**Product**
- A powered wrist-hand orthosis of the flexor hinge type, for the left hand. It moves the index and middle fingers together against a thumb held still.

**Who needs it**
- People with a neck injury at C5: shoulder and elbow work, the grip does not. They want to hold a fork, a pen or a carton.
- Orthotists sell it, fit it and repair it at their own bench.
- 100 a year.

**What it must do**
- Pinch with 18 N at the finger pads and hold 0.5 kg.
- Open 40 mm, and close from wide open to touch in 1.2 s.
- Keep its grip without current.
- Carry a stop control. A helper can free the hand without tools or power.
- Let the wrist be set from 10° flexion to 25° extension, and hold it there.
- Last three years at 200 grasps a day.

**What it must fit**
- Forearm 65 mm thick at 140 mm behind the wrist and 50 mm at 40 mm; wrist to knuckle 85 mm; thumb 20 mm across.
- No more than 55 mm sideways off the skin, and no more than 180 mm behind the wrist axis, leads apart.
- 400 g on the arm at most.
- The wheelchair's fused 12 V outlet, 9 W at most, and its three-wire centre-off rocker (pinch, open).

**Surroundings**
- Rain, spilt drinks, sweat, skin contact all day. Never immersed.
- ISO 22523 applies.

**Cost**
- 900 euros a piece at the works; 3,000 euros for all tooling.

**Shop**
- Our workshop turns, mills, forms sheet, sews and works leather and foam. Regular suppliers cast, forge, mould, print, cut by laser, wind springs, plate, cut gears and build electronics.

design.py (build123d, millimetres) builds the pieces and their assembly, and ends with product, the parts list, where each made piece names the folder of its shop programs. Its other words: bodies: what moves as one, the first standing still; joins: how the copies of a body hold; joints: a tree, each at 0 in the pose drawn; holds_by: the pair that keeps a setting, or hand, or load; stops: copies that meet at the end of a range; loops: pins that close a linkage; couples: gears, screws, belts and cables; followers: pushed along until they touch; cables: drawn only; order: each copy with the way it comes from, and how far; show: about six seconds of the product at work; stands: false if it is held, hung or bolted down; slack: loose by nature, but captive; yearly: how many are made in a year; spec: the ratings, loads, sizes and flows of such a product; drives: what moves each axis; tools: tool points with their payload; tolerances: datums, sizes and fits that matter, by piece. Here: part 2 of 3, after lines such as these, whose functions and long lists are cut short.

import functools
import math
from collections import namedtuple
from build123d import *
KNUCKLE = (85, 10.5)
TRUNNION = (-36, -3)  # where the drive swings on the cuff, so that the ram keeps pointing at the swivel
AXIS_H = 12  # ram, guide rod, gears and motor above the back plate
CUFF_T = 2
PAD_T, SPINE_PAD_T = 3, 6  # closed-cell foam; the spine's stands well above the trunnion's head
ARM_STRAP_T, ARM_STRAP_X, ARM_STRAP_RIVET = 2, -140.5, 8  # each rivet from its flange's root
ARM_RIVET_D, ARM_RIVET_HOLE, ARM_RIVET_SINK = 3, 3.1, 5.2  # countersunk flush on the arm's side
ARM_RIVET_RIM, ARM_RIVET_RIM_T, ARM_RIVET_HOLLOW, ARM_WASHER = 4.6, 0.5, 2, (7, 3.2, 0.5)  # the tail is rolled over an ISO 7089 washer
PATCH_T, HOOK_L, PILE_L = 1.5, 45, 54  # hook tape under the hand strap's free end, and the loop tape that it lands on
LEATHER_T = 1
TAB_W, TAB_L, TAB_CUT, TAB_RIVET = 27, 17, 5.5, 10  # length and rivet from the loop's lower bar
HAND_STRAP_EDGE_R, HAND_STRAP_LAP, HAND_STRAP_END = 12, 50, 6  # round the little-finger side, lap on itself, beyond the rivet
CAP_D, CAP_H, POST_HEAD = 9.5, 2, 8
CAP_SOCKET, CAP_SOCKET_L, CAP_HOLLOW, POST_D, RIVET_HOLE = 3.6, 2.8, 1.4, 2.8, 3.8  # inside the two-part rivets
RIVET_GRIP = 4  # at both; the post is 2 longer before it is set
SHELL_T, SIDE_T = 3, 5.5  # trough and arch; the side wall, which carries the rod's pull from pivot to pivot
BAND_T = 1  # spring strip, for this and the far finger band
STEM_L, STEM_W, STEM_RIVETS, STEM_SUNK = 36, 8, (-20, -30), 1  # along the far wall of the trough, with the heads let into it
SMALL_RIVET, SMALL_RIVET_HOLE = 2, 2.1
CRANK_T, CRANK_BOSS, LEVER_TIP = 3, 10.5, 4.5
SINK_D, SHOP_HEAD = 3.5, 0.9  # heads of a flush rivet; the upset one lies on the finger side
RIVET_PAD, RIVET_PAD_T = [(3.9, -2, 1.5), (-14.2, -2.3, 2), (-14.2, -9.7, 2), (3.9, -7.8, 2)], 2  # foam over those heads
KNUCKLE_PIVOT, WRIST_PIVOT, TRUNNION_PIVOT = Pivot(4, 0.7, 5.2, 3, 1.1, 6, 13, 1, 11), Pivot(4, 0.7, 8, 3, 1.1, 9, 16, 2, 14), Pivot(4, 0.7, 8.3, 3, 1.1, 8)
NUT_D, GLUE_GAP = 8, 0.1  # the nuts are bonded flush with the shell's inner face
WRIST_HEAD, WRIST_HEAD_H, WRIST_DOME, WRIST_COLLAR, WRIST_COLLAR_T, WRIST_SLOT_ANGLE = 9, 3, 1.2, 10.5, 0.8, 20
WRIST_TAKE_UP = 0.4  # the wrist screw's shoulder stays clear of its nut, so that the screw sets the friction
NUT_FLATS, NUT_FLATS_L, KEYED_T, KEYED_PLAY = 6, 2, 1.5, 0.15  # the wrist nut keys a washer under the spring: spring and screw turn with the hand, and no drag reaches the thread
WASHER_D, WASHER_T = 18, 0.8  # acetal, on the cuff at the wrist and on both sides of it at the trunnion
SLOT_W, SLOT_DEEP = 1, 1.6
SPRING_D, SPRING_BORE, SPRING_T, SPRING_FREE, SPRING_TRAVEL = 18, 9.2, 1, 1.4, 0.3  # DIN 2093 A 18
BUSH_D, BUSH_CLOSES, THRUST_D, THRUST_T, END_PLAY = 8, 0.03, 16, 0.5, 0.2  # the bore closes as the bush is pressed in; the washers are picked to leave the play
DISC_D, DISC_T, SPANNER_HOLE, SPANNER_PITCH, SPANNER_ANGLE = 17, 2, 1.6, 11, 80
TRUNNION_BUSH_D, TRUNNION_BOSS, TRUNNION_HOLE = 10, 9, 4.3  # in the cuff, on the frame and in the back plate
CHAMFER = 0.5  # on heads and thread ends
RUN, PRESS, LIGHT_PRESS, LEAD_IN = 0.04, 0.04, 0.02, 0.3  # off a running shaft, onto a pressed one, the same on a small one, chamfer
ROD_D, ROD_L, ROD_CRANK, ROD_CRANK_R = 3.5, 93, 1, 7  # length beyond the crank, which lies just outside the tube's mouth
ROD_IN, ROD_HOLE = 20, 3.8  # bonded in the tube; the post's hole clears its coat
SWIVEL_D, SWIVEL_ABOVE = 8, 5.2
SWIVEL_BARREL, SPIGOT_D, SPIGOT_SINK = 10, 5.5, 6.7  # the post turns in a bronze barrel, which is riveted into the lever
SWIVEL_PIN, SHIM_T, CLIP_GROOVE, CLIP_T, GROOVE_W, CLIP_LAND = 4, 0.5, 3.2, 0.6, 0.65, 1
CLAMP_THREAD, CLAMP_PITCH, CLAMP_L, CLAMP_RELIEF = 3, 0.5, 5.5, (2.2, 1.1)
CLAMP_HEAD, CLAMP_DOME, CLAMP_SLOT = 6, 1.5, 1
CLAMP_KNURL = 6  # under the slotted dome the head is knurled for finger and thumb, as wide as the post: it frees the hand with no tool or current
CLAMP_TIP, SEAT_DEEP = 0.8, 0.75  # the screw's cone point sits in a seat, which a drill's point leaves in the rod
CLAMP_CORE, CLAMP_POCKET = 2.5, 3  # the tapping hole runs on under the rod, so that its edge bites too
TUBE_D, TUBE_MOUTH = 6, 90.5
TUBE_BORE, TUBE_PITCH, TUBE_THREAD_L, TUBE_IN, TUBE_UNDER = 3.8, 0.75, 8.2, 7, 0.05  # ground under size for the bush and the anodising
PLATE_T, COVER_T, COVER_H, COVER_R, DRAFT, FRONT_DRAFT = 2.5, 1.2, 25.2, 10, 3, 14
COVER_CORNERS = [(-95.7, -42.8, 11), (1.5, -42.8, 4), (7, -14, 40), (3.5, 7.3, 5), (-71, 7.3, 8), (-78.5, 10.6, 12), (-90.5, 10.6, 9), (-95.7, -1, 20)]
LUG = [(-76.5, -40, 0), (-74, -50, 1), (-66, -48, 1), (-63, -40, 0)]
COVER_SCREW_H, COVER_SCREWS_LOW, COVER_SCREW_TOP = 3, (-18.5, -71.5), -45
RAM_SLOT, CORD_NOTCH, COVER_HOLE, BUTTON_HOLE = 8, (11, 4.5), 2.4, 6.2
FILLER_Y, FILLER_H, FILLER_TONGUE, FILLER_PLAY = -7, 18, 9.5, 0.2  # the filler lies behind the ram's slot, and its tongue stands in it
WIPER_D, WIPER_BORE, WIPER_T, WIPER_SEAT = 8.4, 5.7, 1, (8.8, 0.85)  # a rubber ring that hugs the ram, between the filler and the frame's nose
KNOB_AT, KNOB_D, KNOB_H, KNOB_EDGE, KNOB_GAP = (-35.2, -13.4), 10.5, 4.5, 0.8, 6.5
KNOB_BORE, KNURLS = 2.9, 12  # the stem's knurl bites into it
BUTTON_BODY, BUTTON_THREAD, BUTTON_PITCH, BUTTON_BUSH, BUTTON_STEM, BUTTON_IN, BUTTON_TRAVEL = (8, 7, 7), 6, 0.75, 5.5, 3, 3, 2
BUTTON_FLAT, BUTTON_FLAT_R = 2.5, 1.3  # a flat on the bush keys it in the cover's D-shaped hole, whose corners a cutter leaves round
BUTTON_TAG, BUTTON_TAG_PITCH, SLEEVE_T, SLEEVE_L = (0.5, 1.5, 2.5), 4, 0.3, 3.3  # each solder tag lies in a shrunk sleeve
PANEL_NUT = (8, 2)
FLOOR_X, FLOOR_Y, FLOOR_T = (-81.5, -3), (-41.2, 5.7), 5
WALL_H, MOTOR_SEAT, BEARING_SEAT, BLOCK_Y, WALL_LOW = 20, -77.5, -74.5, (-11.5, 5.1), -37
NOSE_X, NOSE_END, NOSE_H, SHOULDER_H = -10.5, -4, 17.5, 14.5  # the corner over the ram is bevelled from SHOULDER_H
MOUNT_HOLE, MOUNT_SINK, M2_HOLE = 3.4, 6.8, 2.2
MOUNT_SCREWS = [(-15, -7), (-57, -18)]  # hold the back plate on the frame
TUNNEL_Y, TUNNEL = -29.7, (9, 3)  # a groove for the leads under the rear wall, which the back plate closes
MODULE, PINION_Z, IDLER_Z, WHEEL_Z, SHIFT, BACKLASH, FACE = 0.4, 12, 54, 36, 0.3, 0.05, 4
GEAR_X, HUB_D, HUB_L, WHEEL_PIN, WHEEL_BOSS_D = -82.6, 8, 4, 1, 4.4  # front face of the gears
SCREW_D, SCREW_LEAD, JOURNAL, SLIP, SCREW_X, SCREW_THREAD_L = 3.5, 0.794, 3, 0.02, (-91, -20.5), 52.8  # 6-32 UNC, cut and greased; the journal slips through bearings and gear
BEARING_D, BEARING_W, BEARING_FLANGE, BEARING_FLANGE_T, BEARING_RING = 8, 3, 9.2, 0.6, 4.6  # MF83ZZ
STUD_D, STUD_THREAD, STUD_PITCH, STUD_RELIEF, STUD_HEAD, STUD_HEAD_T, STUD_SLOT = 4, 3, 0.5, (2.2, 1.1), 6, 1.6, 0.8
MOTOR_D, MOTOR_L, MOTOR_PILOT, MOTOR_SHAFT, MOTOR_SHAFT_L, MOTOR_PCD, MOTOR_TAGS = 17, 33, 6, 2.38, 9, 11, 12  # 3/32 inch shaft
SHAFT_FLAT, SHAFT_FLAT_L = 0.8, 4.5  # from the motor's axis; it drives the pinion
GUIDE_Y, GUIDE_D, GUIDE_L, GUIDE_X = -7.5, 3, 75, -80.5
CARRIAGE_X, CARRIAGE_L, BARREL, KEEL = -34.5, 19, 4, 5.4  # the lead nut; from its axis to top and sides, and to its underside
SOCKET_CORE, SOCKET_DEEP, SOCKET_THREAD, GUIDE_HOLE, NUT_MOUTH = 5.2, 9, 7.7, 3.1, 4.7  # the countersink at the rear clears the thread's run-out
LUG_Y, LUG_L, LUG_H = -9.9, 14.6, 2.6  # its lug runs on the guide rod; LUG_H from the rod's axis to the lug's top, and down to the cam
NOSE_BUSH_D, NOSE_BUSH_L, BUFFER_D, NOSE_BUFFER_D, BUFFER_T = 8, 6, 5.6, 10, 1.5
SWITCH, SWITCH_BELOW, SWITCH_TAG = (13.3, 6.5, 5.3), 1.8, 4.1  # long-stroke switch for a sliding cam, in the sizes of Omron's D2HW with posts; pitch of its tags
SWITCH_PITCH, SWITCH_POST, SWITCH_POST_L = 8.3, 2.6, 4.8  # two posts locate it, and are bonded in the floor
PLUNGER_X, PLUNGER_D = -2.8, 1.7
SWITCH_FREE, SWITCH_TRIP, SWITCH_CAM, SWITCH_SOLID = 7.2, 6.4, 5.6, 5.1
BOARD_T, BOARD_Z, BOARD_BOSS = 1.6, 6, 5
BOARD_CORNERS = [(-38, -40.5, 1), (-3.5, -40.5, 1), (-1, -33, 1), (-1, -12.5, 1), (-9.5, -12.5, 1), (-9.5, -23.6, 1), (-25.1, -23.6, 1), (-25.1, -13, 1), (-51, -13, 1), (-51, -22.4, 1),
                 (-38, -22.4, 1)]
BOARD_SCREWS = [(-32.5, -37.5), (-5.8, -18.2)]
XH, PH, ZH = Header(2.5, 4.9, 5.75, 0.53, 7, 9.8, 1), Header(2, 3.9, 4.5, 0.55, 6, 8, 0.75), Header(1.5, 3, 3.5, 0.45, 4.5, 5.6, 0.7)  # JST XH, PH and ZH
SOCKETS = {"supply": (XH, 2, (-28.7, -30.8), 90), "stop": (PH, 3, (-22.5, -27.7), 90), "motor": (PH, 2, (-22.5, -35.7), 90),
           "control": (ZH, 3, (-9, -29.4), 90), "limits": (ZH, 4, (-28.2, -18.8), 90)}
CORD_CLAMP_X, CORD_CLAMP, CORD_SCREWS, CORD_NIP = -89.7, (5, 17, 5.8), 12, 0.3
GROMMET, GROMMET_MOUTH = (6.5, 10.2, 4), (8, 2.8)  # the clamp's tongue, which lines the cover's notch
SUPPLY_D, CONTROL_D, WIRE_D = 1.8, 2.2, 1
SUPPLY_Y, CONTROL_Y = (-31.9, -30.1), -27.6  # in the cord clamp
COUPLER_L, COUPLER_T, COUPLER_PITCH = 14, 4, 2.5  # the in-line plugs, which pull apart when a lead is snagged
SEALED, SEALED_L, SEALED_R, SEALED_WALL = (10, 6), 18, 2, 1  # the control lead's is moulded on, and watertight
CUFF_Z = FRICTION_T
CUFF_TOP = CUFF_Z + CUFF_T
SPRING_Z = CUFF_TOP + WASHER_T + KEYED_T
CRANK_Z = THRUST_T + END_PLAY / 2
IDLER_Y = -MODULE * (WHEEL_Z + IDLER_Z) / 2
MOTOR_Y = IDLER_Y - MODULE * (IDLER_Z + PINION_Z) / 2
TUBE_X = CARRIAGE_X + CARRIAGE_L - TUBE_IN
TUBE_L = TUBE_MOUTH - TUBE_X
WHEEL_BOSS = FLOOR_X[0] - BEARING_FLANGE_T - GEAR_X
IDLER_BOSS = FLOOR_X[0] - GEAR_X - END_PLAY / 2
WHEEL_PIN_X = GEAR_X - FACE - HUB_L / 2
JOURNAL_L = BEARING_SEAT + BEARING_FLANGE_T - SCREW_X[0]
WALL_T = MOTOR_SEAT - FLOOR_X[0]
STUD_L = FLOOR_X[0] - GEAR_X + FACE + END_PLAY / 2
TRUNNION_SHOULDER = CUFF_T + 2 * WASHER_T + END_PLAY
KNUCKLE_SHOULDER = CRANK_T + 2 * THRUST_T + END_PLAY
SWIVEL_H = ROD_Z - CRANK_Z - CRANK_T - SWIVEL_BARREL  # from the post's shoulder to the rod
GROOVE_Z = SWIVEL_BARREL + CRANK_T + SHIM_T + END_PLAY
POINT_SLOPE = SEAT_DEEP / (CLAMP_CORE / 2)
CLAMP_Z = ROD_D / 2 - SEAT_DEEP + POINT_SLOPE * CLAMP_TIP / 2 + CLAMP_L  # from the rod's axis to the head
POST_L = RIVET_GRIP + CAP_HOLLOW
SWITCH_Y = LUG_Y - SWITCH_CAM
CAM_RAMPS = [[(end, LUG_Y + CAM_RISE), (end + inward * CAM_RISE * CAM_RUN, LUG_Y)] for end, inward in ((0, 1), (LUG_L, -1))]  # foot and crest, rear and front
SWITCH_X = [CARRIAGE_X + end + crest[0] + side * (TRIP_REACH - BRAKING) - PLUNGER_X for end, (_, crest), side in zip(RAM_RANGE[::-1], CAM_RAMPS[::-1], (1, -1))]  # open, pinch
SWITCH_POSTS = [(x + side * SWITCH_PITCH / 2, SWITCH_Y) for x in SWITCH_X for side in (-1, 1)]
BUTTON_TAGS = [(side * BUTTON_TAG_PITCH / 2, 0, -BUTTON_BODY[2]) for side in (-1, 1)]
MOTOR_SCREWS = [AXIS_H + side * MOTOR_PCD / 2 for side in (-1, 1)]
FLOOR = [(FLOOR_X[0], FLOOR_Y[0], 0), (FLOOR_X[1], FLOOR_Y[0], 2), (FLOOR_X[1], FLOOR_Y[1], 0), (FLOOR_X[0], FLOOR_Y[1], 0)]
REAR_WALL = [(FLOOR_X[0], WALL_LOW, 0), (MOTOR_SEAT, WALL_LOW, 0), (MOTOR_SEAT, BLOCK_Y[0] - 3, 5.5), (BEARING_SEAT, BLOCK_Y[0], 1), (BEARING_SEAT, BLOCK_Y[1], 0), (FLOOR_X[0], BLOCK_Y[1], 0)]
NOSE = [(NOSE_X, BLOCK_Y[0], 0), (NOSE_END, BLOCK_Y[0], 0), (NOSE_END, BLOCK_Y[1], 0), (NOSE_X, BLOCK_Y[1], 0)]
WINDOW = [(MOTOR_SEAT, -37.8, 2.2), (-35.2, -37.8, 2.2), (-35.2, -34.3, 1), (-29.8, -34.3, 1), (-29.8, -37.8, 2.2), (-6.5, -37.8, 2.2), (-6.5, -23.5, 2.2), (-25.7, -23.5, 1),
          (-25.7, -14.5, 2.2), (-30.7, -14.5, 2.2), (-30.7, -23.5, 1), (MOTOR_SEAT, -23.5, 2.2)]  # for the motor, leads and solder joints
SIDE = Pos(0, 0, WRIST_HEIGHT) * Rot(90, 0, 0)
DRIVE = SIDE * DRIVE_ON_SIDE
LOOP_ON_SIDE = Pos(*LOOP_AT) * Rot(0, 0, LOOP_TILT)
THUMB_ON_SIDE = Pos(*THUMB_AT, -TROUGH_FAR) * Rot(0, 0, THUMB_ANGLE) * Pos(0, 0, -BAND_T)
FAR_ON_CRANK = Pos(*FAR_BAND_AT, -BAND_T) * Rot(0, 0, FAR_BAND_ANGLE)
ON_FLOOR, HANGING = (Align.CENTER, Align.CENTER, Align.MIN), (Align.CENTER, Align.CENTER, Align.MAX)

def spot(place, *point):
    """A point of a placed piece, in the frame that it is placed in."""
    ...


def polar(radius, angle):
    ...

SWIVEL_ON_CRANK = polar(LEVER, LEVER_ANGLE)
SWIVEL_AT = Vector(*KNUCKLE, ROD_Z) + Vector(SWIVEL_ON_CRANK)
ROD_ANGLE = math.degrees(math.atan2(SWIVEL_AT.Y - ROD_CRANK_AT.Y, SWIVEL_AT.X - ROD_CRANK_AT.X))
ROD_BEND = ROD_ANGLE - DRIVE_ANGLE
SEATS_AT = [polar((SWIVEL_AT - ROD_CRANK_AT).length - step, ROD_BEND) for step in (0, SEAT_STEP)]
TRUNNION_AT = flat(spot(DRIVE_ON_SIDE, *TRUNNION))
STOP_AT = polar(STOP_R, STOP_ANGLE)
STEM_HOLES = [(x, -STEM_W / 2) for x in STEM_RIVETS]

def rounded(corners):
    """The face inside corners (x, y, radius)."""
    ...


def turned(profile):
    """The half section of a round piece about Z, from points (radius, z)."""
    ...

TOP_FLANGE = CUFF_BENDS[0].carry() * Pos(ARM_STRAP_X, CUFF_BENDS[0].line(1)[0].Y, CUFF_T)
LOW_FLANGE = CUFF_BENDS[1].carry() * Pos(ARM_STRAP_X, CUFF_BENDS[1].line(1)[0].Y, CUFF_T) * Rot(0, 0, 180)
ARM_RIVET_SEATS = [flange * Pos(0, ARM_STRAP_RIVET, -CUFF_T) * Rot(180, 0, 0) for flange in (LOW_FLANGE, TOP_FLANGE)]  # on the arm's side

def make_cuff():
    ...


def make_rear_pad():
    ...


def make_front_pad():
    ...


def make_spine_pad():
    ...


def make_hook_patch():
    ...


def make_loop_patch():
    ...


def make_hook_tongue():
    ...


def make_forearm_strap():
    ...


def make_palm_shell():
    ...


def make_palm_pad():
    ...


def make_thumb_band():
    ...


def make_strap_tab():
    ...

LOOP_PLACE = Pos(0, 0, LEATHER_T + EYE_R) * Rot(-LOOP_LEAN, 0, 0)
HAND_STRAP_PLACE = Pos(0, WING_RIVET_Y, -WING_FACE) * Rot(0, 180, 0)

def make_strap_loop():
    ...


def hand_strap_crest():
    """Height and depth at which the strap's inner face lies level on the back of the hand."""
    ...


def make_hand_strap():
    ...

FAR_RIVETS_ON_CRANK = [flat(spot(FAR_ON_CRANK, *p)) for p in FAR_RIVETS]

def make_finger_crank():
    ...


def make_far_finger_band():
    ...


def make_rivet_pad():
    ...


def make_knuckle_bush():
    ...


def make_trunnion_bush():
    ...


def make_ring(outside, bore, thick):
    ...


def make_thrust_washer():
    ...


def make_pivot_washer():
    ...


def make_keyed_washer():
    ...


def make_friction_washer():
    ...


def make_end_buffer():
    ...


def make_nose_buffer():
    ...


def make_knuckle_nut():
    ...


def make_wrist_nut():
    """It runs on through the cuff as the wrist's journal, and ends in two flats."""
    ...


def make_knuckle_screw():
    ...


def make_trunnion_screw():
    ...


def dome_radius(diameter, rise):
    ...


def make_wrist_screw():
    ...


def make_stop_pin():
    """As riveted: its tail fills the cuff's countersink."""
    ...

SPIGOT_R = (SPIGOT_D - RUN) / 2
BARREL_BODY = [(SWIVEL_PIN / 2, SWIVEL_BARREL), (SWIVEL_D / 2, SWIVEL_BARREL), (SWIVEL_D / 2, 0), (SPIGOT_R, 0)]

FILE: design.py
def make_swivel_barrel():
    """As riveted, over a mandrel that keeps its bore: its tail fills the lever's countersink."""
    with BuildPart() as barrel:
        revolve(turned(BARREL_BODY + [(SPIGOT_R, SPIGOT_SINK / 2 - SPIGOT_R - CRANK_T), (SPIGOT_SINK / 2, -CRANK_T), (SWIVEL_PIN / 2, -CRANK_T)]), Axis.Z)
    return barrel.part


def make_swivel_post():
    top, body, pin, groove = SWIVEL_H + SWIVEL_ABOVE, SWIVEL_D / 2, (SWIVEL_PIN - RUN) / 2, CLIP_GROOVE / 2
    land = -GROOVE_Z - GROOVE_W
    with BuildPart() as post:
        revolve(turned([(0, land - CLIP_LAND), (pin - LEAD_IN, land - CLIP_LAND), (pin, land - CLIP_LAND + LEAD_IN), (pin, land), (groove, land), (groove, -GROOVE_Z), (pin, -GROOVE_Z),
                        (pin, 0), (body, 0), (body, top - CHAMFER), (body - CHAMFER, top), (0, top)]), Axis.Z)
        with Locations((0, 0, SWIVEL_H)):
            Cylinder(ROD_HOLE / 2, 2 * SWIVEL_D, rotation=(0, 90, 0), mode=Mode.SUBTRACT)
            Cylinder(CLAMP_THREAD / 2, SWIVEL_ABOVE, align=ON_FLOOR, mode=Mode.SUBTRACT)
            Cylinder(CLAMP_CORE / 2, CLAMP_POCKET, align=HANGING, mode=Mode.SUBTRACT)
    return post.part


def make_rod():
    leg = ROD_IN + ROD_CRANK
    with BuildPart() as rod:
        with BuildLine() as path:
            FilletPolyline((-leg, 0), (0, 0), polar(ROD_L, ROD_BEND), radius=ROD_CRANK_R)
        with BuildSketch(Plane.YZ.offset(-leg)):
            Circle(ROD_D / 2)
        sweep(path=path.line)
        with Locations(*[(*at, ROD_D / 2) for at in SEATS_AT]):
            Cone(0, CLAMP_CORE, 2 * SEAT_DEEP, mode=Mode.SUBTRACT)
    return rod.part


CLAMP_SHANK = [(0, -CLAMP_L), (CLAMP_TIP / 2, -CLAMP_L), (CLAMP_THREAD / 2, POINT_SLOPE * (CLAMP_THREAD - CLAMP_TIP) / 2 - CLAMP_L), (CLAMP_THREAD / 2, -CLAMP_RELIEF[1]),
               (CLAMP_RELIEF[0] / 2, -CLAMP_RELIEF[1]), (CLAMP_RELIEF[0] / 2, 0), (SWIVEL_D / 2 - LEAD_IN, 0), (SWIVEL_D / 2, LEAD_IN)]


def make_rod_clamp_screw():
    top, rim, grip = CLAMP_KNURL + CLAMP_DOME, CLAMP_HEAD / 2, SWIVEL_D / 2
    with BuildPart() as screw:
        with BuildSketch(Plane.XZ):
            with BuildLine():
                Polyline((0, top), *CLAMP_SHANK, (grip, CLAMP_KNURL - LEAD_IN), (grip - LEAD_IN, CLAMP_KNURL), (rim, CLAMP_KNURL))
                RadiusArc((rim, CLAMP_KNURL), (0, top), -dome_radius(CLAMP_HEAD, CLAMP_DOME))
            make_face()
        revolve(axis=Axis.Z)
        with Locations((0, 0, top - CLAMP_SLOT)):
            Box(2 * CLAMP_HEAD, SLOT_W, 2 * CLAMP_SLOT, align=ON_FLOOR, mode=Mode.SUBTRACT)
    return screw.part


def make_ram_tube():
    with BuildPart() as tube:
        Cylinder((TUBE_D - TUBE_UNDER) / 2, TUBE_L, align=ON_FLOOR)
        chamfer(tube.edges().group_by(Axis.Z)[0], CHAMFER)
        Cylinder(TUBE_BORE / 2, TUBE_L, align=ON_FLOOR, mode=Mode.SUBTRACT)
    return tube.part


CARRIAGE_CORNERS = [(0, BARREL, 0.5), (0, LUG_Y, 0.3), (LUG_L, LUG_Y, 0.3), (LUG_L, -BARREL, 2.2), (CARRIAGE_L, -BARREL, 0.5), (CARRIAGE_L, BARREL, 0.5)]


def make_lead_nut():
    with BuildPart() as nut:
        with BuildSketch(Plane.XY.offset(-KEEL)):
            add(rounded(CARRIAGE_CORNERS))
        extrude(amount=KEEL + BARREL)
        with Locations((0, -BARREL, LUG_H)):
            Box(CARRIAGE_L, -LUG_Y, BARREL, align=(Align.MIN, Align.MAX, Align.MIN), mode=Mode.SUBTRACT)  # room under the stop button
        for foot, crest in CAM_RAMPS:
            extrude(rounded([(*foot, 0), (*crest, 0), (foot[0], LUG_Y, 0)]).moved(Pos(0, 0, -KEEL)), KEEL - LUG_H, mode=Mode.SUBTRACT)
        with BuildSketch(Plane.YZ):
            Circle(SCREW_D / 2)
            with Locations((GUIDE_Y, 0)):
                Circle(GUIDE_HOLE / 2)
        extrude(amount=CARRIAGE_L, mode=Mode.SUBTRACT)
        with Locations(Plane.YZ.offset(CARRIAGE_L)):
            Hole(TUBE_D / 2, SOCKET_THREAD)
            Hole(SOCKET_CORE / 2, SOCKET_DEEP)
        with Locations(Plane((0, 0, 0), z_dir=(-1, 0, 0))):
            CounterSinkHole(SCREW_D / 2, NUT_MOUTH / 2, SCREW_D, 90)
    return nut.part


def make_lead_screw():
    length, journal, thread = SCREW_X[1] - SCREW_X[0], (JOURNAL - SLIP) / 2, SCREW_D / 2
    with BuildPart() as screw:
        revolve(turned([(0, 0), (journal - LEAD_IN, 0), (journal, LEAD_IN), (journal, JOURNAL_L), (thread, JOURNAL_L), (thread, length - CHAMFER), (thread - CHAMFER, length), (0, length)]), Axis.Z)
        with Locations((0, 0, WHEEL_PIN_X - SCREW_X[0])):
            Cylinder(WHEEL_PIN / 2, 2 * JOURNAL, rotation=(0, 90, 0), mode=Mode.SUBTRACT)
    return screw.part


# ---- Gears

def tip_diameter(teeth, shift):
    return MODULE * (teeth + 2 + 2 * shift)


def spur(teeth, shift):
    """Involute teeth of 20 degrees, the first one on X."""
    pressure, pitch, tip = math.radians(20), MODULE * teeth / 2, tip_diameter(teeth, shift) / 2
    base, root = pitch * math.cos(pressure), tip - 2.25 * MODULE
    involute = lambda angle: math.tan(angle) - angle
    thick = MODULE * (math.pi / 2 + 2 * shift * math.tan(pressure)) - BACKLASH
    half = lambda r: math.degrees(thick / (2 * pitch) + involute(pressure) - involute(math.acos(min(base / r, 1))))
    radii, edges = (root, (root + tip) / 2, tip), []
    for middle in (360 * k / teeth for k in range(teeth)):
        rising, falling = [polar(r, middle - half(r)) for r in radii], [polar(r, middle + half(r)) for r in radii[::-1]]
        edges += [Edge.make_three_point_arc(*rising), Edge.make_three_point_arc(rising[-1], polar(tip, middle), falling[0]), Edge.make_three_point_arc(*falling),
                  Edge.make_line(falling[-1], polar(root, middle + 360 / teeth - half(root)))]
    return Face(Wire(edges))


def flatted(play):
    """The section of the motor shaft's end, with play all round."""
    with BuildSketch() as section:
        Circle((MOTOR_SHAFT + play) / 2)
        with Locations((SHAFT_FLAT + play / 2, 0)):
            Rectangle(MOTOR_SHAFT, 2 * MOTOR_SHAFT, align=(Align.MIN, Align.CENTER), mode=Mode.SUBTRACT)
    return section.sketch


def make_motor_pinion():
    bore = flatted(RUN)
    with BuildPart() as pinion:
        extrude(spur(PINION_Z, SHIFT), FACE)
        extrude(bore, FACE, mode=Mode.SUBTRACT)
    return pinion.part


def make_idler_gear():
    with BuildPart() as idler:
        extrude(spur(IDLER_Z, -SHIFT), FACE)
        Cylinder(HUB_D / 2, FACE + IDLER_BOSS, align=ON_FLOOR)
        Cylinder(STUD_D / 2, FACE + IDLER_BOSS, align=ON_FLOOR, mode=Mode.SUBTRACT)
    return idler.part


def make_screw_gear():
    with BuildPart() as gear:
        extrude(spur(WHEEL_Z, SHIFT), FACE)
        Cylinder(HUB_D / 2, HUB_L, align=HANGING)
        Cylinder(WHEEL_BOSS_D / 2, FACE + WHEEL_BOSS, align=ON_FLOOR)  # bears on the inner ring only
        Cylinder(JOURNAL / 2, 3 * FACE, mode=Mode.SUBTRACT)
        with Locations((0, 0, -HUB_L / 2)):
            Cylinder(WHEEL_PIN / 2, 2 * HUB_D, rotation=(0, 90, 0), mode=Mode.SUBTRACT)
    return gear.part


STUD_SHANK = [(0, -WALL_T), (STUD_THREAD / 2 - LEAD_IN, -WALL_T), (STUD_THREAD / 2, LEAD_IN - WALL_T), (STUD_THREAD / 2, -STUD_RELIEF[1]), (STUD_RELIEF[0] / 2, -STUD_RELIEF[1]),
              (STUD_RELIEF[0] / 2, 0), (STUD_D / 2 - RUN, 0), (STUD_D / 2 - RUN, STUD_L)]


def make_idler_stud():
    head, top = STUD_HEAD / 2, STUD_L + STUD_HEAD_T
    with BuildPart() as stud:
        revolve(turned(STUD_SHANK + [(head, STUD_L), (head, top - LEAD_IN), (head - LEAD_IN, top), (0, top)]), Axis.Z)
        with Locations((0, 0, top - STUD_SLOT)):
            Box(2 * STUD_HEAD, SLOT_W, STUD_SLOT, align=ON_FLOOR, mode=Mode.SUBTRACT)
    return stud.part


# ---- Frame, cover and board

COVER_SCREWS = [(x, FLOOR_Y[0], 1) for x in COVER_SCREWS_LOW] + [(COVER_SCREW_TOP, FLOOR_Y[1], -1)]  # x, the frame's side, the way in
COVER_THREAD = 6  # depth of their holes
REAR_BORES = [(0, BEARING_D - 0.01), (GUIDE_Y, GUIDE_D - LIGHT_PRESS), (MOTOR_Y, MOTOR_PILOT)]  # y, reamed size
NOSE_BORES = [(0, TUBE_D + 0.6), (GUIDE_Y, GUIDE_D + 0.2)]  # y, drilled size; the guide rod is bonded here while the lead nut holds it in line


def bore_along(x, y, z, diameter, length):
    """A hole along the ram's direction, from x on."""
    return Solid.make_cylinder(diameter / 2, length, Plane((x, y, z), z_dir=(1, 0, 0)))


def lead_in(x, y, diameter, way):
    """The chamfer at a bore's mouth, from x inward."""
    return Solid.make_cone(diameter / 2 + LEAD_IN, diameter / 2, LEAD_IN, Plane((x, y, AXIS_H), z_dir=(way, 0, 0)))


def make_drive_frame():
    rear, front, wall = FLOOR_X[0], FLOOR_X[1], BEARING_SEAT - FLOOR_X[0]
    with BuildPart() as frame:
        extrude(rounded(FLOOR), FLOOR_T)
        extrude(rounded(REAR_WALL), WALL_H)
        extrude(rounded(NOSE), NOSE_H)
        with BuildSketch(Plane.YZ.offset(rear)):
            Polygon((BLOCK_Y[1], SHOULDER_H), (BLOCK_Y[1], WALL_H), (BLOCK_Y[1] - WALL_H + SHOULDER_H, WALL_H), align=None)
        extrude(amount=front - rear, mode=Mode.SUBTRACT)
        extrude(rounded(WINDOW), FLOOR_T, mode=Mode.SUBTRACT)
        with Locations((rear, TUNNEL_Y)):
            Box(2 * wall, *TUNNEL, align=ON_FLOOR, mode=Mode.SUBTRACT)
        with Locations(*BOARD_SCREWS):
            Cylinder(BOARD_BOSS / 2, BOARD_Z, align=ON_FLOOR)
        with Locations(TRUNNION):
            Cylinder(TRUNNION_BOSS / 2, BOARD_Z, align=ON_FLOOR)
        for holes, thread in ((BOARD_SCREWS, 2), (MOUNT_SCREWS, 3), ([TRUNNION], TRUNNION_PIVOT.thread)):
            with Locations(*holes):
                Cylinder(thread / 2, BOARD_Z, align=ON_FLOOR, mode=Mode.SUBTRACT)
        with Locations(*SWITCH_POSTS):
            Cylinder(SWITCH_POST / 2, FLOOR_T, align=ON_FLOOR, mode=Mode.SUBTRACT)
        add([bore_along(rear, y, AXIS_H, d, wall) for y, d in (*REAR_BORES, (IDLER_Y, STUD_THREAD))], mode=Mode.SUBTRACT)
        add([bore_along(rear, MOTOR_Y, z, M2_HOLE, wall) for z in MOTOR_SCREWS], mode=Mode.SUBTRACT)
        add([bore_along(NOSE_X, y, AXIS_H, d, NOSE_END - NOSE_X) for y, d in NOSE_BORES], mode=Mode.SUBTRACT)
        add(bore_along(NOSE_END - NOSE_BUSH_L, 0, AXIS_H, NOSE_BUSH_D, NOSE_BUSH_L), mode=Mode.SUBTRACT)
        add([*(lead_in(rear, y, d, 1) for y, d in REAR_BORES), lead_in(NOSE_END, 0, NOSE_BUSH_D, -1), lead_in(NOSE_END, *NOSE_BORES[1], -1)], mode=Mode.SUBTRACT)
        add([Solid.make_cylinder(1, COVER_THREAD, Plane((x, y, COVER_SCREW_H), z_dir=(0, way, 0))) for x, y, way in COVER_SCREWS], mode=Mode.SUBTRACT)
    return frame.part


def drawn_in(corners, wall):
    """Corners that run anticlockwise, moved inward by wall."""
    inner = []
    for before, (x, y, radius), after in zip(corners[-1:] + corners[:-1], corners, corners[1:] + corners[:1]):
        come, go = (Vector(x, y) - Vector(before[:2])).normalized(), (Vector(after[:2]) - Vector(x, y)).normalized()
        shift = Vector(0, 0, 1).cross(come + go) * wall / (1 + come.dot(go))
        inner.append((x + shift.X, y + shift.Y, radius - wall * math.copysign(1, come.cross(go).Z)))
    return inner


def cover_ring(height, inset, wall):
    """The cover's outline at a height: smaller by inset, leaning back at the front, and drawn in by wall for the inside."""
    box = rounded(COVER_CORNERS).bounding_box()
    middle, sx, sy = box.center(), 1 - 2 * inset / box.size.X, 1 - 2 * inset / box.size.Y
    slope = height * (math.tan(math.radians(FRONT_DRAFT)) - math.tan(math.radians(DRAFT)))
    corners = [(middle.X + (x - middle.X) * sx - slope * (x > middle.X), middle.Y + (y - middle.Y) * sy, r * sy) for x, y, r in COVER_CORNERS]
    return rounded(drawn_in(corners, wall)).outer_wire().moved(Pos(0, 0, height))


@functools.cache
def cover_body(wall):
    """The cover as a solid, or with wall the room inside it: drafted sides and a rounded crown."""
    lean, radius = math.tan(math.radians(DRAFT)), COVER_R - wall
    spring = COVER_H - COVER_R
    crown = [cover_ring(spring + up, spring * lean + radius - out, wall) for out, up in (polar(radius, angle) for angle in range(0, 91, 15))]
    return Solid.make_loft([cover_ring(0, 0, wall), crown[0]], ruled=True).fuse(Solid.make_loft(crown))


def button_hole():
    with BuildSketch() as hole:
        Circle(BUTTON_HOLE / 2)
        with Locations((0, -BUTTON_FLAT - (BUTTON_HOLE - BUTTON_THREAD) / 2)):
            Rectangle(BUTTON_HOLE, BUTTON_HOLE, align=(Align.CENTER, Align.MAX), mode=Mode.SUBTRACT)
        fillet(hole.vertices().group_by(Axis.Y)[0], BUTTON_FLAT_R)
    return hole.face().moved(Pos(*KNOB_AT, COVER_H))


def make_cover():
    keyed = button_hole()
    with BuildPart() as cover:
        add(cover_body(0))
        add(cover_body(COVER_T), mode=Mode.SUBTRACT)
        with BuildSketch(Plane.YZ.offset(NOSE_END)):  # open to the rim, so that the cover lifts off over the ram
            SlotCenterToCenter(2 * AXIS_H, RAM_SLOT, rotation=90)
        extrude(amount=12, mode=Mode.SUBTRACT)
        with Locations((COVER_CORNERS[0][0], TUNNEL_Y)):
            Box(8, *CORD_NOTCH, align=ON_FLOOR, mode=Mode.SUBTRACT)
        extrude(keyed, 2 * COVER_T, both=True, mode=Mode.SUBTRACT)
        add([Solid.make_cylinder(COVER_HOLE / 2, 4, Plane((x, y, COVER_SCREW_H), z_dir=(0, -way, 0))) for x, y, way in COVER_SCREWS], mode=Mode.SUBTRACT)
    return cover.part


def make_slot_filler():
    """It follows the inside of the cover's front, and shuts the slot round and below the ram."""
    corner, reach = (Align.MIN, Align.MIN, Align.MIN), 3 * RAM_SLOT
    tongue = Solid.make_box(reach, RAM_SLOT - 2 * FILLER_PLAY, FILLER_TONGUE, Plane((NOSE_END, FILLER_PLAY - RAM_SLOT / 2, 0))) & cover_body(0)
    with BuildPart() as filler:
        with Locations((NOSE_END, FILLER_Y)):
            Box(reach, reach, FILLER_H, align=corner)
        add(cover_body(COVER_T + FILLER_PLAY), mode=Mode.INTERSECT)
        add(tongue)
        with Locations((NOSE_END, FILLER_Y)):
            Box(FLOOR_X[1] - NOSE_END + GLUE_GAP, reach, FLOOR_T + GLUE_GAP, align=corner, mode=Mode.SUBTRACT)
        with Locations(Plane((NOSE_END, 0, AXIS_H), z_dir=(-1, 0, 0))):
            CounterBoreHole(TUBE_D / 2 + FILLER_PLAY, WIPER_SEAT[0] / 2, WIPER_SEAT[1], reach)
    return filler.part


def make_ram_wiper():
    return make_ring(WIPER_D, WIPER_BORE, WIPER_T)


CORD_SCREWS_AT = [(CORD_CLAMP_X, TUNNEL_Y + side * CORD_SCREWS / 2) for side in (-1, 1)]


def back_plate_blank():
    with BuildSketch() as blank:
        add(rounded(COVER_CORNERS))
        add(rounded(LUG))
        with Locations(*MOUNT_SCREWS):
            Circle(MOUNT_HOLE / 2, mode=Mode.SUBTRACT)
        with Locations(TRUNNION):
            Circle(TRUNNION_HOLE / 2, mode=Mode.SUBTRACT)
    return blank.sketch


def make_back_plate():
    blank = back_plate_blank()
    with BuildPart() as plate:
        extrude(blank, PLATE_T)
        with Locations(*CORD_SCREWS_AT):
            Cylinder(1, PLATE_T, align=ON_FLOOR, mode=Mode.SUBTRACT)  # M2, for the cord clamp
        with Locations(*[Plane(at, z_dir=(0, 0, -1)) for at in MOUNT_SCREWS]):
            CounterSinkHole(MOUNT_HOLE / 2, MOUNT_SINK / 2, PLATE_T, 90)
    return plate.part


def make_cord_clamp():
    with BuildPart() as clamp:
        with BuildSketch():
            SlotOverall(CORD_CLAMP[1], CORD_CLAMP[0], rotation=90)
            with GridLocations(0, CORD_SCREWS, 1, 2):
                Circle(COVER_HOLE / 2, mode=Mode.SUBTRACT)
        extrude(amount=CORD_CLAMP[2])
        with BuildSketch(Plane.YZ.offset(-CORD_CLAMP[0] / 2 + 0.5)):
            Rectangle(*GROMMET[1:], align=(Align.CENTER, Align.MIN))
        extrude(amount=CORD_CLAMP[0] / 2 - 0.5 - GROMMET[0])
        with BuildSketch(Plane.YZ.offset(-CORD_CLAMP[0] / 2)):
            RectangleRounded(GROMMET_MOUTH[0], 2 * GROMMET_MOUTH[1], 1.2)
        extrude(amount=-GROMMET[0], mode=Mode.SUBTRACT)
        with BuildSketch(Plane.YZ):  # a groove for each lead
            with Locations((sum(SUPPLY_Y) / 2 - TUNNEL_Y, 0)):
                RectangleRounded(2 * SUPPLY_D, 2 * (SUPPLY_D - CORD_NIP), 0.45 * SUPPLY_D)
            with Locations((CONTROL_Y - TUNNEL_Y - 0.2, 0)):
                RectangleRounded(CONTROL_D + 0.6, 2 * (CONTROL_D - CORD_NIP), 0.45 * CONTROL_D)
        extrude(amount=CORD_CLAMP[0], both=True, mode=Mode.SUBTRACT)
    return clamp.part


def make_knob():
    with BuildPart() as knob:
        Cylinder(KNOB_D / 2, KNOB_H, align=ON_FLOOR)
        fillet(knob.edges().group_by(Axis.Z)[-1], KNOB_EDGE)
        Cylinder(KNOB_BORE / 2, BUTTON_IN, align=ON_FLOOR, mode=Mode.SUBTRACT)
    return knob.part


def pin_row(series, ways):
    return [((k - (ways - 1) / 2) * series.pitch, 0) for k in range(ways)]

def socket_place(name):
    _, _, at, angle = SOCKETS[name]
    return Pos(*at) * Rot(0, 0, angle)


def make_driver_board():
    with BuildPart() as board:
        with BuildSketch():
            add(rounded(BOARD_CORNERS))
            with Locations(*BOARD_SCREWS):
                Circle(M2_HOLE / 2, mode=Mode.SUBTRACT)
            for name, (series, ways, _, _) in SOCKETS.items():
                with Locations(*[spot(socket_place(name), *pin) for pin in pin_row(series, ways)]):
                    Circle(series.hole / 2, mode=Mode.SUBTRACT)
        extrude(amount=BOARD_T)
    return board.part


# ---- Bought parts

def make_socket(series, ways):
    length = (ways - 1) * series.pitch + series.ends
    with BuildPart() as socket:
        with Locations((0, -series.aside)):
            Box(length, series.wide, series.high, align=ON_FLOOR)
        with Locations((0, -series.aside, 1.5)):
            Box(length - 1, series.wide - 1, series.high, align=ON_FLOOR, mode=Mode.SUBTRACT)
            with Locations((0, series.wide / 2)):
                Box(1, 2, series.high, align=ON_FLOOR, mode=Mode.SUBTRACT)  # keyway
        with Locations(*pin_row(series, ways)):
            Cylinder(0.3, BOARD_T + 1.2, align=HANGING)
    return socket.part


def make_plug(series, ways):
    length = (ways - 1) * series.pitch + series.ends
    with BuildPart() as plug:
        with Locations((0, -series.aside, 1.5)):
            Box(length - 1 + PRESS, series.wide - 1, series.mated - 1.5, align=ON_FLOOR)
            with Locations((0, series.wide / 2 - 0.5)):
                Box(0.9, 1, series.mated - 1.5, align=ON_FLOOR)  # key
        with Locations((0, -series.aside, series.mated)):
            Box(length, series.wide - 1, 0.8, align=HANGING)
    return plug.part


def make_coupler(ways):
    """An in-line plug; its lead enters at the origin."""
    with BuildPart() as coupler:
        with BuildSketch(Plane.YZ):
            RectangleRounded((ways + 0.5) * COUPLER_PITCH, COUPLER_T, 0.6)
        extrude(amount=-COUPLER_L)
        with BuildSketch(Plane.YZ.offset(-COUPLER_L)):
            Rectangle(ways * COUPLER_PITCH, COUPLER_PITCH)
            with Locations((ways * COUPLER_PITCH / 2, COUPLER_PITCH / 2)):
                Rectangle(1, 1, rotation=45, mode=Mode.SUBTRACT)  # key
        extrude(amount=COUPLER_L / 2, mode=Mode.SUBTRACT)
    return coupler.part


def make_sealed_coupler():
    """Its lead enters at the origin; the mate's lips seal in its mouth."""
    wide, thick = SEALED
    with BuildPart() as coupler:
        with BuildSketch(Plane.YZ):
            RectangleRounded(wide, thick, SEALED_R)
        extrude(amount=-SEALED_L)
        with BuildSketch(Plane.YZ.offset(-SEALED_L)):
            RectangleRounded(wide - 2 * SEALED_WALL, thick - 2 * SEALED_WALL, SEALED_R - SEALED_WALL)
            with Locations((wide / 2 - SEALED_WALL, thick / 2 - SEALED_WALL)):
                Rectangle(2, 2, rotation=45, mode=Mode.SUBTRACT)  # key
        extrude(amount=SEALED_L / 2, mode=Mode.SUBTRACT)
    return coupler.part


def make_motor():
    with BuildPart() as motor:
        Cylinder(MOTOR_D / 2, MOTOR_L, align=HANGING)
        chamfer(motor.edges().filter_by(GeomType.CIRCLE), 0.4)
        Cylinder(MOTOR_PILOT / 2 - 0.01, 1.5, align=ON_FLOOR)
        Cylinder(MOTOR_SHAFT / 2 + 0.02, 8, mode=Mode.SUBTRACT)
        with GridLocations(MOTOR_PCD, 0, 2, 1):
            Hole(1, 3)
        with Locations((0, 0, -MOTOR_L)), GridLocations(0, MOTOR_TAGS, 1, 2):
            Box(1.5, 0.4, 2, align=HANGING)
    return motor.part


def make_motor_shaft():
    with BuildPart() as shaft:
        with Locations((0, 0, MOTOR_SHAFT_L)):
            Cylinder(MOTOR_SHAFT / 2, MOTOR_SHAFT_L + 3.9, align=HANGING)
        chamfer(shaft.edges().group_by(Axis.Z)[-1], 0.2)
        with Locations((SHAFT_FLAT, 0, MOTOR_SHAFT_L)):
            Box(MOTOR_SHAFT, MOTOR_SHAFT, SHAFT_FLAT_L, align=(Align.MIN, Align.CENTER, Align.MAX), mode=Mode.SUBTRACT)
    return shaft.part


def make_bearing_outer():
    with BuildPart() as ring:
        Cylinder(BEARING_FLANGE / 2, BEARING_FLANGE_T, align=ON_FLOOR)
        Cylinder(BEARING_D / 2, BEARING_W - BEARING_FLANGE_T, align=HANGING)
        chamfer(ring.edges().group_by(Axis.Z)[0], 0.15)
        Cylinder(BEARING_RING / 2 + 0.05, 2 * BEARING_W, mode=Mode.SUBTRACT)
    return ring.part


def make_bearing_inner():
    with BuildPart() as ring:
        add(make_ring(BEARING_RING, JOURNAL, BEARING_W))
        chamfer(ring.edges().filter_by(GeomType.CIRCLE).group_by(SortBy.RADIUS)[0], 0.15)
    return ring.part


def make_switch_case():
    length, high, thick = SWITCH
    top = high - SWITCH_BELOW
    with BuildPart() as case:
        with Locations((0, top - high / 2)):
            Box(length, high, thick, align=ON_FLOOR)
        chamfer(case.edges().filter_by(Axis.Z), 0.4)
        with Locations((PLUNGER_X, top, thick / 2)):
            Cylinder(PLUNGER_D / 2 + 0.04, 2 * top, rotation=(90, 0, 0), mode=Mode.SUBTRACT)
        with GridLocations(SWITCH_PITCH, 0, 2, 1):
            Cylinder((SWITCH_POST - RUN) / 2, SWITCH_POST_L, align=HANGING)
        chamfer(case.edges().group_by(Axis.Z)[0], LEAD_IN)
    return case.part


def make_switch_plunger():
    foot = SWITCH_FREE - SWITCH_SOLID + 0.1
    with BuildPart() as plunger:
        with Locations(Location((PLUNGER_X, foot, SWITCH[2] / 2), (-90, 0, 0))):
            Cylinder(PLUNGER_D / 2, SWITCH_FREE - foot - PLUNGER_D / 2, align=ON_FLOOR)
        with Locations(Location((PLUNGER_X, SWITCH_FREE - PLUNGER_D / 2, SWITCH[2] / 2), (-90, 0, 0))):
            Sphere(PLUNGER_D / 2, arc_size1=0, align=ON_FLOOR)
    return plunger.part


def make_switch_terminals():
    with BuildPart() as tags:
        with Locations((0, -SWITCH_BELOW - 1.75, SWITCH[2] / 2)), GridLocations(SWITCH_TAG, 0, 3, 1):
            Box(0.5, 3.5, 1.2)
    return tags.part


def make_button_body():
    with BuildPart() as body:
        Box(*BUTTON_BODY, align=HANGING)
        Cylinder(BUTTON_THREAD / 2, BUTTON_BUSH, align=ON_FLOOR)
        with Locations((0, 0, BUTTON_BUSH)):
            Hole(BUTTON_STEM / 2 + 0.04, BUTTON_BUSH + BUTTON_TRAVEL)
        with Locations((0, -BUTTON_FLAT)):
            Box(BUTTON_THREAD, BUTTON_THREAD, BUTTON_BUSH, align=(Align.CENTER, Align.MAX, Align.MIN), mode=Mode.SUBTRACT)
        with Locations(*BUTTON_TAGS):
            Box(*BUTTON_TAG, align=HANGING)
    return body.part


def make_tag_sleeve():
    """As shrunk on a tag and the end of its wire."""
    thick, wide, length = BUTTON_TAG
    with BuildPart() as sleeve:
        with BuildSketch():
            RectangleRounded(WIRE_D + 2 * SLEEVE_T, wide + 2 * SLEEVE_T, 2 * SLEEVE_T)
        extrude(amount=-SLEEVE_L)
        Box(thick, wide, length, align=HANGING, mode=Mode.SUBTRACT)
        with Locations((0, 0, -length)):
            Cylinder(WIRE_D / 2, SLEEVE_L, align=HANGING, mode=Mode.SUBTRACT)
    return sleeve.part


def make_button_stem():
    with BuildPart() as stem:
        Cylinder(BUTTON_STEM / 2, COVER_T + KNOB_GAP + BUTTON_IN, align=ON_FLOOR)
        chamfer(stem.edges().group_by(Axis.Z)[-1], LEAD_IN)
        with Locations((0, 0, COVER_T + KNOB_GAP)), PolarLocations(BUTTON_STEM / 2, KNURLS):
            Box(0.3, 0.3, BUTTON_IN, rotation=(0, 0, 45), align=ON_FLOOR, mode=Mode.SUBTRACT)
    return stem.part


def make_panel_nut():
    with BuildPart() as nut:
        with BuildSketch():
            RegularPolygon(PANEL_NUT[0] / 2, 6, major_radius=False)
            Circle(BUTTON_THREAD / 2, mode=Mode.SUBTRACT)
        extrude(amount=PANEL_NUT[1])
    return nut.part


def make_screw(thread, length, head, high, key, crown=0.15):
    """A screw with a driver's recess; crown rounds the head."""
    with BuildPart() as screw:
        Cylinder(head / 2, high, align=ON_FLOOR)
        fillet(screw.edges().group_by(Axis.Z)[-1], crown)
        Cylinder(thread / 2, length, align=HANGING)
        chamfer(screw.edges().group_by(Axis.Z)[0], 0.12 * thread)
        with BuildSketch(Plane.XY.offset(high)):
            RegularPolygon(key / 2, 6, major_radius=False)
        extrude(amount=-0.55 * high, mode=Mode.SUBTRACT)
    return screw.part


def make_mounting_screw():
    with BuildPart() as screw:
        revolve(turned([(0, 0), (3.36, 0), (1.5, -1.86), (1.5, -7.7), (1.2, -8), (0, -8)]), Axis.Z)
        with BuildSketch():
            RegularPolygon(1, 6, major_radius=False)
        extrude(amount=-1.1, mode=Mode.SUBTRACT)
    return screw.part


def make_cover_screw():
    with BuildPart() as screw:
        Cylinder(2, 1.6, align=ON_FLOOR)
        fillet(screw.edges().group_by(Axis.Z)[-1], 0.9)
        Cylinder(1, 5, align=HANGING)
        with Locations((0, 0, 1.6)), PolarLocations(0, 2, angular_range=180):
            Box(2.1, 0.5, 0.9, align=HANGING, mode=Mode.SUBTRACT)
    return screw.part


def make_pin(diameter, length, wall=0):
    with BuildPart() as pin:
        Cylinder(diameter / 2, length, align=ON_FLOOR)
        chamfer(pin.edges().filter_by(GeomType.CIRCLE), 0.1 * diameter)
        if wall:
            Cylinder(diameter / 2 - wall, length, align=ON_FLOOR, mode=Mode.SUBTRACT)
    return pin.part


def make_e_clip():
    with BuildPart() as clip:
        with BuildSketch():
            Circle(3.5)
            Circle(CLIP_GROOVE / 2, mode=Mode.SUBTRACT)
            Polygon((0, 1.35), (0, -1.35), (1, -1.35), (4, -2), (4, 2), (1, 1.35), align=None, mode=Mode.SUBTRACT)
        extrude(amount=CLIP_T)
    return clip.part


def make_disc_spring():
    """As fitted, pressed down by its working travel."""
    high = SPRING_FREE - SPRING_TRAVEL
    with BuildPart() as spring:
        revolve(turned([(SPRING_D / 2, 0), (SPRING_D / 2, SPRING_T), (SPRING_BORE / 2, high), (SPRING_BORE / 2, high - SPRING_T)]), Axis.Z)
    return spring.part


def make_rivet_cap():
    with BuildPart() as cap:
        with BuildSketch(Plane.XZ):
            with BuildLine():
                Polyline((0, CAP_H), (0, -CAP_SOCKET_L), (CAP_SOCKET / 2, -CAP_SOCKET_L), (CAP_SOCKET / 2, 0), (CAP_D / 2, 0), (CAP_D / 2, 0.4))
                RadiusArc((CAP_D / 2, 0.4), (0, CAP_H), -dome_radius(CAP_D, CAP_H - 0.4))
            make_face()
        revolve(axis=Axis.Z)
        with Locations((0, 0, -CAP_SOCKET_L)):
            Cylinder(POST_D / 2 - 0.02, CAP_SOCKET_L + CAP_HOLLOW, align=ON_FLOOR, mode=Mode.SUBTRACT)
    return cap.part


def make_rivet_post():
    """As set: its tip has spread against the inside of the cap's dome."""
    with BuildPart() as post:
        Cylinder(POST_HEAD / 2, 0.7, align=ON_FLOOR)
        fillet(post.edges().group_by(Axis.Z)[-1], 0.5)
        Cylinder(POST_D / 2, POST_L, align=HANGING)
        with Locations((0, 0, 0.7)):
            Hole(POST_D / 2 - 0.4, POST_L)
    return post.part


def make_strap_rivet():
    """As set: the head lies flush in the cuff, and the hollow tail is rolled over the washer."""
    shank, head, rim, grip = ARM_RIVET_D / 2, ARM_RIVET_SINK / 2, ARM_RIVET_RIM / 2, CUFF_T + ARM_STRAP_T + ARM_WASHER[2]
    tail = -grip - ARM_RIVET_RIM_T
    with BuildPart() as rivet:
        revolve(turned([(0, 0), (head, 0), (shank, shank - head), (shank, -grip), (rim, -grip), (rim, tail), (0, tail)]), Axis.Z)
        fillet(rivet.edges().group_by(Axis.Z)[0], 0.8 * ARM_RIVET_RIM_T)
        with Locations((0, 0, tail)):
            Cylinder(ARM_RIVET_HOLLOW / 2, ARM_RIVET_HOLLOW, align=ON_FLOOR, mode=Mode.SUBTRACT)
    return rivet.part


def make_solid_rivet(grip):
    """As set, with a round head at each end."""
    shank, rim, high = SMALL_RIVET / 2, SINK_D / 2, 1.2
    ball = dome_radius(SINK_D, high)
    with BuildPart() as rivet:
        with BuildSketch(Plane.XZ):
            with BuildLine():
                RadiusArc((0, high), (rim, 0), ball)
                Polyline((rim, 0), (shank, 0), (shank, -grip), (rim, -grip))
                RadiusArc((rim, -grip), (0, -grip - high), ball)
                Line((0, -grip - high), (0, high))
            make_face()
        revolve(axis=Axis.Z)
    return rivet.part


def make_flush_rivet(grip):
    """As set: the countersunk head lies in the crank, and the tail is upset to a full head on the band."""
    shank, rim = SMALL_RIVET / 2, SINK_D / 2
    with BuildPart() as rivet:
        revolve(turned([(0, 0), (rim, 0), (shank, shank - rim), (shank, -grip), (rim, -grip), (rim, -grip - SHOP_HEAD), (0, -grip - SHOP_HEAD)]), Axis.Z)
        fillet(rivet.edges().group_by(Axis.Z)[0], SHOP_HEAD / 2)
    return rivet.part


# ---- Places

def along(x, y=0, z=AXIS_H):
    """For a round piece of the drive: its Z points to the fingers."""
    return DRIVE * Pos(x, y, z) * Rot(0, 90, 0)


OVER, ACROSS = Rot(180, 0, 0), Rot(0, 90, 0)
CUFF = SIDE * Pos(0, 0, CUFF_Z)
LINING = CUFF * Pos(0, 0, -PAD_T)
ARM_RIVETS = [CUFF * seat for seat in ARM_RIVET_SEATS]
LOOP = SIDE * LOOP_ON_SIDE
HAND_BACK = LOOP * Pos(0, *hand_strap_crest()) * Pos(0, LEATHER_T) * Rot(-90, 0, 0)  # on the level part of the hand strap
THUMB = SIDE * THUMB_ON_SIDE
PIVOT = SIDE * Pos(*KNUCKLE)
CRANK = PIVOT * Pos(0, 0, CRANK_Z)
SWIVEL = SIDE * Pos(SWIVEL_AT) * Rot(0, 0, ROD_ANGLE) * Pos(0, 0, -SWIVEL_H)
SWING = DRIVE * Pos(*TRUNNION, -PLATE_T) * OVER
BOARD = DRIVE * Pos(0, 0, BOARD_Z)
BUTTON = DRIVE * Pos(*KNOB_AT, COVER_H - COVER_T)
MOTOR = along(MOTOR_SEAT, MOTOR_Y) * OVER
SWITCHES = [DRIVE * Pos(x, SWITCH_Y, FLOOR_T) for x in SWITCH_X]
BEARINGS = [along(FLOOR_X[0]) * OVER, along(BEARING_SEAT)]
PLUGS = {name: BOARD * socket_place(name) * Pos(0, 0, BOARD_T) for name in SOCKETS}
LEAD_ENDS = {"supply": Pos(-124.5, -52, 2) * Rot(0, 0, 37), "control": Pos(-130, -12, 2)}
COVER_SIDES = {1: COVER_CORNERS[0][1], -1: COVER_CORNERS[3][1]}
COVER_SEAT = (COVER_SCREW_H - 2) * math.tan(math.radians(DRAFT))  # the wall leans in under the head

if __name__ == "__main__":
    cap, post, thrust, washer = make_rivet_cap(), make_rivet_post(), make_thrust_washer(), make_pivot_washer()
    stem_rivet, flush_rivet = make_solid_rivet(SHELL_T - STEM_SUNK + BAND_T), make_flush_rivet(CRANK_T + BAND_T)
    strap_rivet, strap_washer = make_strap_rivet(), make_ring(*ARM_WASHER)
    outer_ring, inner_ring = make_bearing_outer(), make_bearing_inner()
    case, plunger, tags, sleeve = make_switch_case(), make_switch_plunger(), make_switch_terminals(), make_tag_sleeve()
    m2, mount_screw = make_screw(2, 6, 3.8, 2, 1.5), make_mounting_screw()
    cover_screw, cord_screw = make_cover_screw(), make_screw(2, 8, 3.8, 2, 1.5)
    assembly = Compound(children=[
        CUFF * make_cuff(),  # Cuff-1
        CUFF * Pos(*STOP_AT) * make_stop_pin(),  # Stop pin-1
        CUFF * Pos(*TRUNNION_AT) * make_trunnion_bush(),  # Trunnion bush-1
        LINING * make_rear_pad(),  # Rear pad-1
        LINING * make_front_pad(),  # Front pad-1
        CUFF * Pos(0, 0, -SPINE_PAD_T) * make_spine_pad(),  # Spine pad-1
        CUFF * TOP_FLANGE * make_hook_tongue(),  # Hook tongue-1
        CUFF * LOW_FLANGE * make_forearm_strap(),  # Forearm strap-1
        *[place * strap_rivet for place in ARM_RIVETS],  # Strap rivet
        *[place * Pos(0, 0, -CUFF_T - ARM_STRAP_T) * OVER * strap_washer for place in ARM_RIVETS],  # Strap washer
        SWING * washer,  # Pivot washer-1
        SWING * Pos(0, 0, TRUNNION_SHOULDER - WASHER_T) * washer,  # Pivot washer-2
        SWING * make_trunnion_screw(),  # Trunnion screw-1
        DRIVE * Pos(0, 0, -PLATE_T) * make_back_plate(),  # Back plate-1
        DRIVE * Pos(CORD_CLAMP_X, TUNNEL_Y) * make_cord_clamp(),  # Cord clamp-1
        *[DRIVE * Pos(*p, CORD_CLAMP[2]) * cord_screw for p in CORD_SCREWS_AT],  # Cord clamp screw
        DRIVE * make_drive_frame(),  # Drive frame-1
        *[DRIVE * Pos(*p, -PLATE_T) * OVER * mount_screw for p in MOUNT_SCREWS],  # Mounting screw
        *[place * outer_ring for place in BEARINGS],  # Bearing outer ring
        *[place * Pos(0, 0, BEARING_FLANGE_T - BEARING_W) * inner_ring for place in BEARINGS],  # Bearing inner ring
        along(NOSE_END - NOSE_BUSH_L) * make_ring(NOSE_BUSH_D, TUBE_D, NOSE_BUSH_L),  # Nose bush-1
        along(GUIDE_X, GUIDE_Y) * make_pin(GUIDE_D, GUIDE_L),  # Guide rod-1
        along(BEARING_SEAT, GUIDE_Y) * make_end_buffer(),  # End buffer-1
        along(NOSE_X - BUFFER_T) * make_nose_buffer(),  # Nose buffer-1
        along(NOSE_END) * make_ram_wiper(),  # Ram wiper-1
        DRIVE * make_slot_filler(),  # Slot filler-1
        along(SCREW_X[0]) * make_lead_screw(),  # Lead screw-1
        along(GEAR_X - FACE) * make_screw_gear(),  # Screw gear-1
        along(WHEEL_PIN_X) * ACROSS * Pos(0, 0, -HUB_D / 2) * make_pin(WHEEL_PIN, HUB_D, 0.2),  # Gear pin-1
        along(GEAR_X - FACE, IDLER_Y) * make_idler_gear(),  # Idler gear-1
        along(FLOOR_X[0], IDLER_Y) * OVER * make_idler_stud(),  # Idler stud-1
        MOTOR * make_motor(),  # Motor-1
        MOTOR * make_motor_shaft(),  # Motor shaft-1
        along(GEAR_X - FACE, MOTOR_Y) * make_motor_pinion(),  # Motor pinion-1
        *[along(FLOOR_X[0], MOTOR_Y, z) * OVER * m2 for z in MOTOR_SCREWS],  # Motor screw
        DRIVE * Pos(CARRIAGE_X, 0, AXIS_H) * make_lead_nut(),  # Lead nut-1
        along(TUBE_X) * make_ram_tube(),  # Ram tube-1
        DRIVE * Pos(TUBE_MOUTH + ROD_CRANK, 0, AXIS_H) * make_rod(),  # Rod-1
        *[place * case for place in SWITCHES],  # Limit switch
        *[place * plunger for place in SWITCHES],  # Limit switch plunger
        *[place * tags for place in SWITCHES],  # Limit switch terminals
        BOARD * make_driver_board(),  # Driver board-1
        *[BOARD * Pos(*p, BOARD_T) * m2 for p in BOARD_SCREWS],  # Board screw
        PLUGS["supply"] * make_socket(XH, 2),  # Supply socket-1
        PLUGS["supply"] * make_plug(XH, 2),  # Supply plug-1
        PLUGS["stop"] * make_socket(PH, 3),  # Stop socket-1
        PLUGS["stop"] * make_plug(PH, 3),  # Stop plug-1
        PLUGS["motor"] * make_socket(PH, 2),  # Motor socket-1
        PLUGS["motor"] * make_plug(PH, 2),  # Motor plug-1
        PLUGS["control"] * make_socket(ZH, 3),  # Control socket-1
        PLUGS["control"] * make_plug(ZH, 3),  # Control plug-1
        PLUGS["limits"] * make_socket(ZH, 4),  # Limit socket-1
        PLUGS["limits"] * make_plug(ZH, 4),  # Limit plug-1
        DRIVE * LEAD_ENDS["supply"] * make_coupler(2),  # Supply coupler-1
        DRIVE * LEAD_ENDS["control"] * make_sealed_coupler(),  # Control coupler-1
        DRIVE * make_cover(),  # Cover-1
        *[DRIVE * Pos(x, COVER_SIDES[way] + way * COVER_SEAT, COVER_SCREW_H) * Rot(90 * way, 0, 0) * cover_screw for x, _, way in COVER_SCREWS],  # Cover screw
        BUTTON * make_button_body(),  # Stop button-1
        BUTTON * make_button_stem(),  # Stop button stem-1
        *[BUTTON * Pos(*p) * sleeve for p in BUTTON_TAGS],  # Tag sleeve
        BUTTON * Pos(0, 0, COVER_T) * make_panel_nut(),  # Button nut-1
        BUTTON * Pos(0, 0, COVER_T + KNOB_GAP) * make_knob(),  # Knob-1
        SIDE * make_palm_shell(),  # Palm shell-1
        SIDE * Pos(0, 0, -SIDE_T - PAD_T) * make_palm_pad(),  # Palm pad-1
        SIDE * Pos(0, 0, SPRING_Z) * make_wrist_nut(),  # Wrist nut-1
        PIVOT * make_knuckle_nut(),  # Knuckle nut-1
        SIDE * make_friction_washer(),  # Friction washer-1
        SIDE * Pos(0, 0, CUFF_TOP) * washer,  # Pivot washer-3
        SIDE * Pos(0, 0, SPRING_Z - KEYED_T) * make_keyed_washer(),  # Keyed washer-1
        SIDE * Pos(0, 0, SPRING_Z) * make_disc_spring(),  # Disc spring-1
        SIDE * Pos(0, 0, SPRING_Z + WRIST_TAKE_UP) * Rot(0, 0, WRIST_SLOT_ANGLE) * make_wrist_screw(),  # Wrist screw-1
        THUMB * make_thumb_band(),  # Thumb band-1
        *[THUMB * Pos(*p, BAND_T + SHELL_T - STEM_SUNK) * stem_rivet for p in STEM_HOLES],  # Thumb band rivet
        LOOP * make_strap_tab(),  # Strap tab-1
        LOOP * LOOP_PLACE * make_strap_loop(),  # Strap loop-1
        LOOP * HAND_STRAP_PLACE * make_hand_strap(),  # Hand strap-1
        HAND_BACK * Pos(0, PILE_L / 2) * make_loop_patch(),  # Loop patch-1
        HAND_BACK * Pos(0, HAND_STRAP_LAP / 2, PATCH_T) * make_hook_patch(),  # Hook patch-1
        LOOP * Pos(0, -TAB_RIVET, 2 * LEATHER_T) * cap,  # Rivet cap-1
        LOOP * Pos(0, -TAB_RIVET, 2 * LEATHER_T - RIVET_GRIP) * OVER * post,  # Rivet post-1
        LOOP * HAND_STRAP_PLACE * Pos(0, 0, LEATHER_T) * cap,  # Rivet cap-2
        LOOP * HAND_STRAP_PLACE * Pos(0, 0, -SHELL_T) * OVER * post,  # Rivet post-2
        *[PIVOT * Pos(0, 0, z) * thrust for z in (0, KNUCKLE_SHOULDER - THRUST_T)],  # Thrust washer
        PIVOT * Rot(0, 0, SPANNER_ANGLE) * make_knuckle_screw(),  # Knuckle screw-1
        CRANK * make_finger_crank(),  # Finger crank-1
        CRANK * make_knuckle_bush(),  # Knuckle bush-1
        CRANK * FAR_ON_CRANK * make_far_finger_band(),  # Far finger band-1
        *[CRANK * Pos(*p, CRANK_T) * flush_rivet for p in FAR_RIVETS_ON_CRANK],  # Flush rivet
        CRANK * FAR_ON_CRANK * Pos(0, 0, -RIVET_PAD_T) * make_rivet_pad(),  # Rivet pad-1
        CRANK * Pos(*SWIVEL_ON_CRANK, CRANK_T) * make_swivel_barrel(),  # Swivel barrel-1
        SWIVEL * make_swivel_post(),  # Swivel post-1
        SWIVEL * Pos(0, 0, -GROOVE_Z) * make_ring(SWIVEL_D, SWIVEL_PIN, SHIM_T),  # Swivel washer-1
        SWIVEL * Pos(0, 0, -GROOVE_Z - CLIP_T) * make_e_clip(),  # Swivel clip-1
        SWIVEL * Pos(0, 0, SWIVEL_H + CLAMP_Z) * Rot(0, 0, 90 - ROD_ANGLE) * make_rod_clamp_screw(),  # Rod clamp screw-1
    ])


def world(place, *point):
    return [round(v, 3) for v in spot(place, *point or (0, 0, 0))]


def way(place, *direction):
    return [round(v, 5) for v in (spot(place, *direction) - place.position).normalized()]


def copies(name, count):
    return [f"{name}-{k + 1}" for k in range(count)]
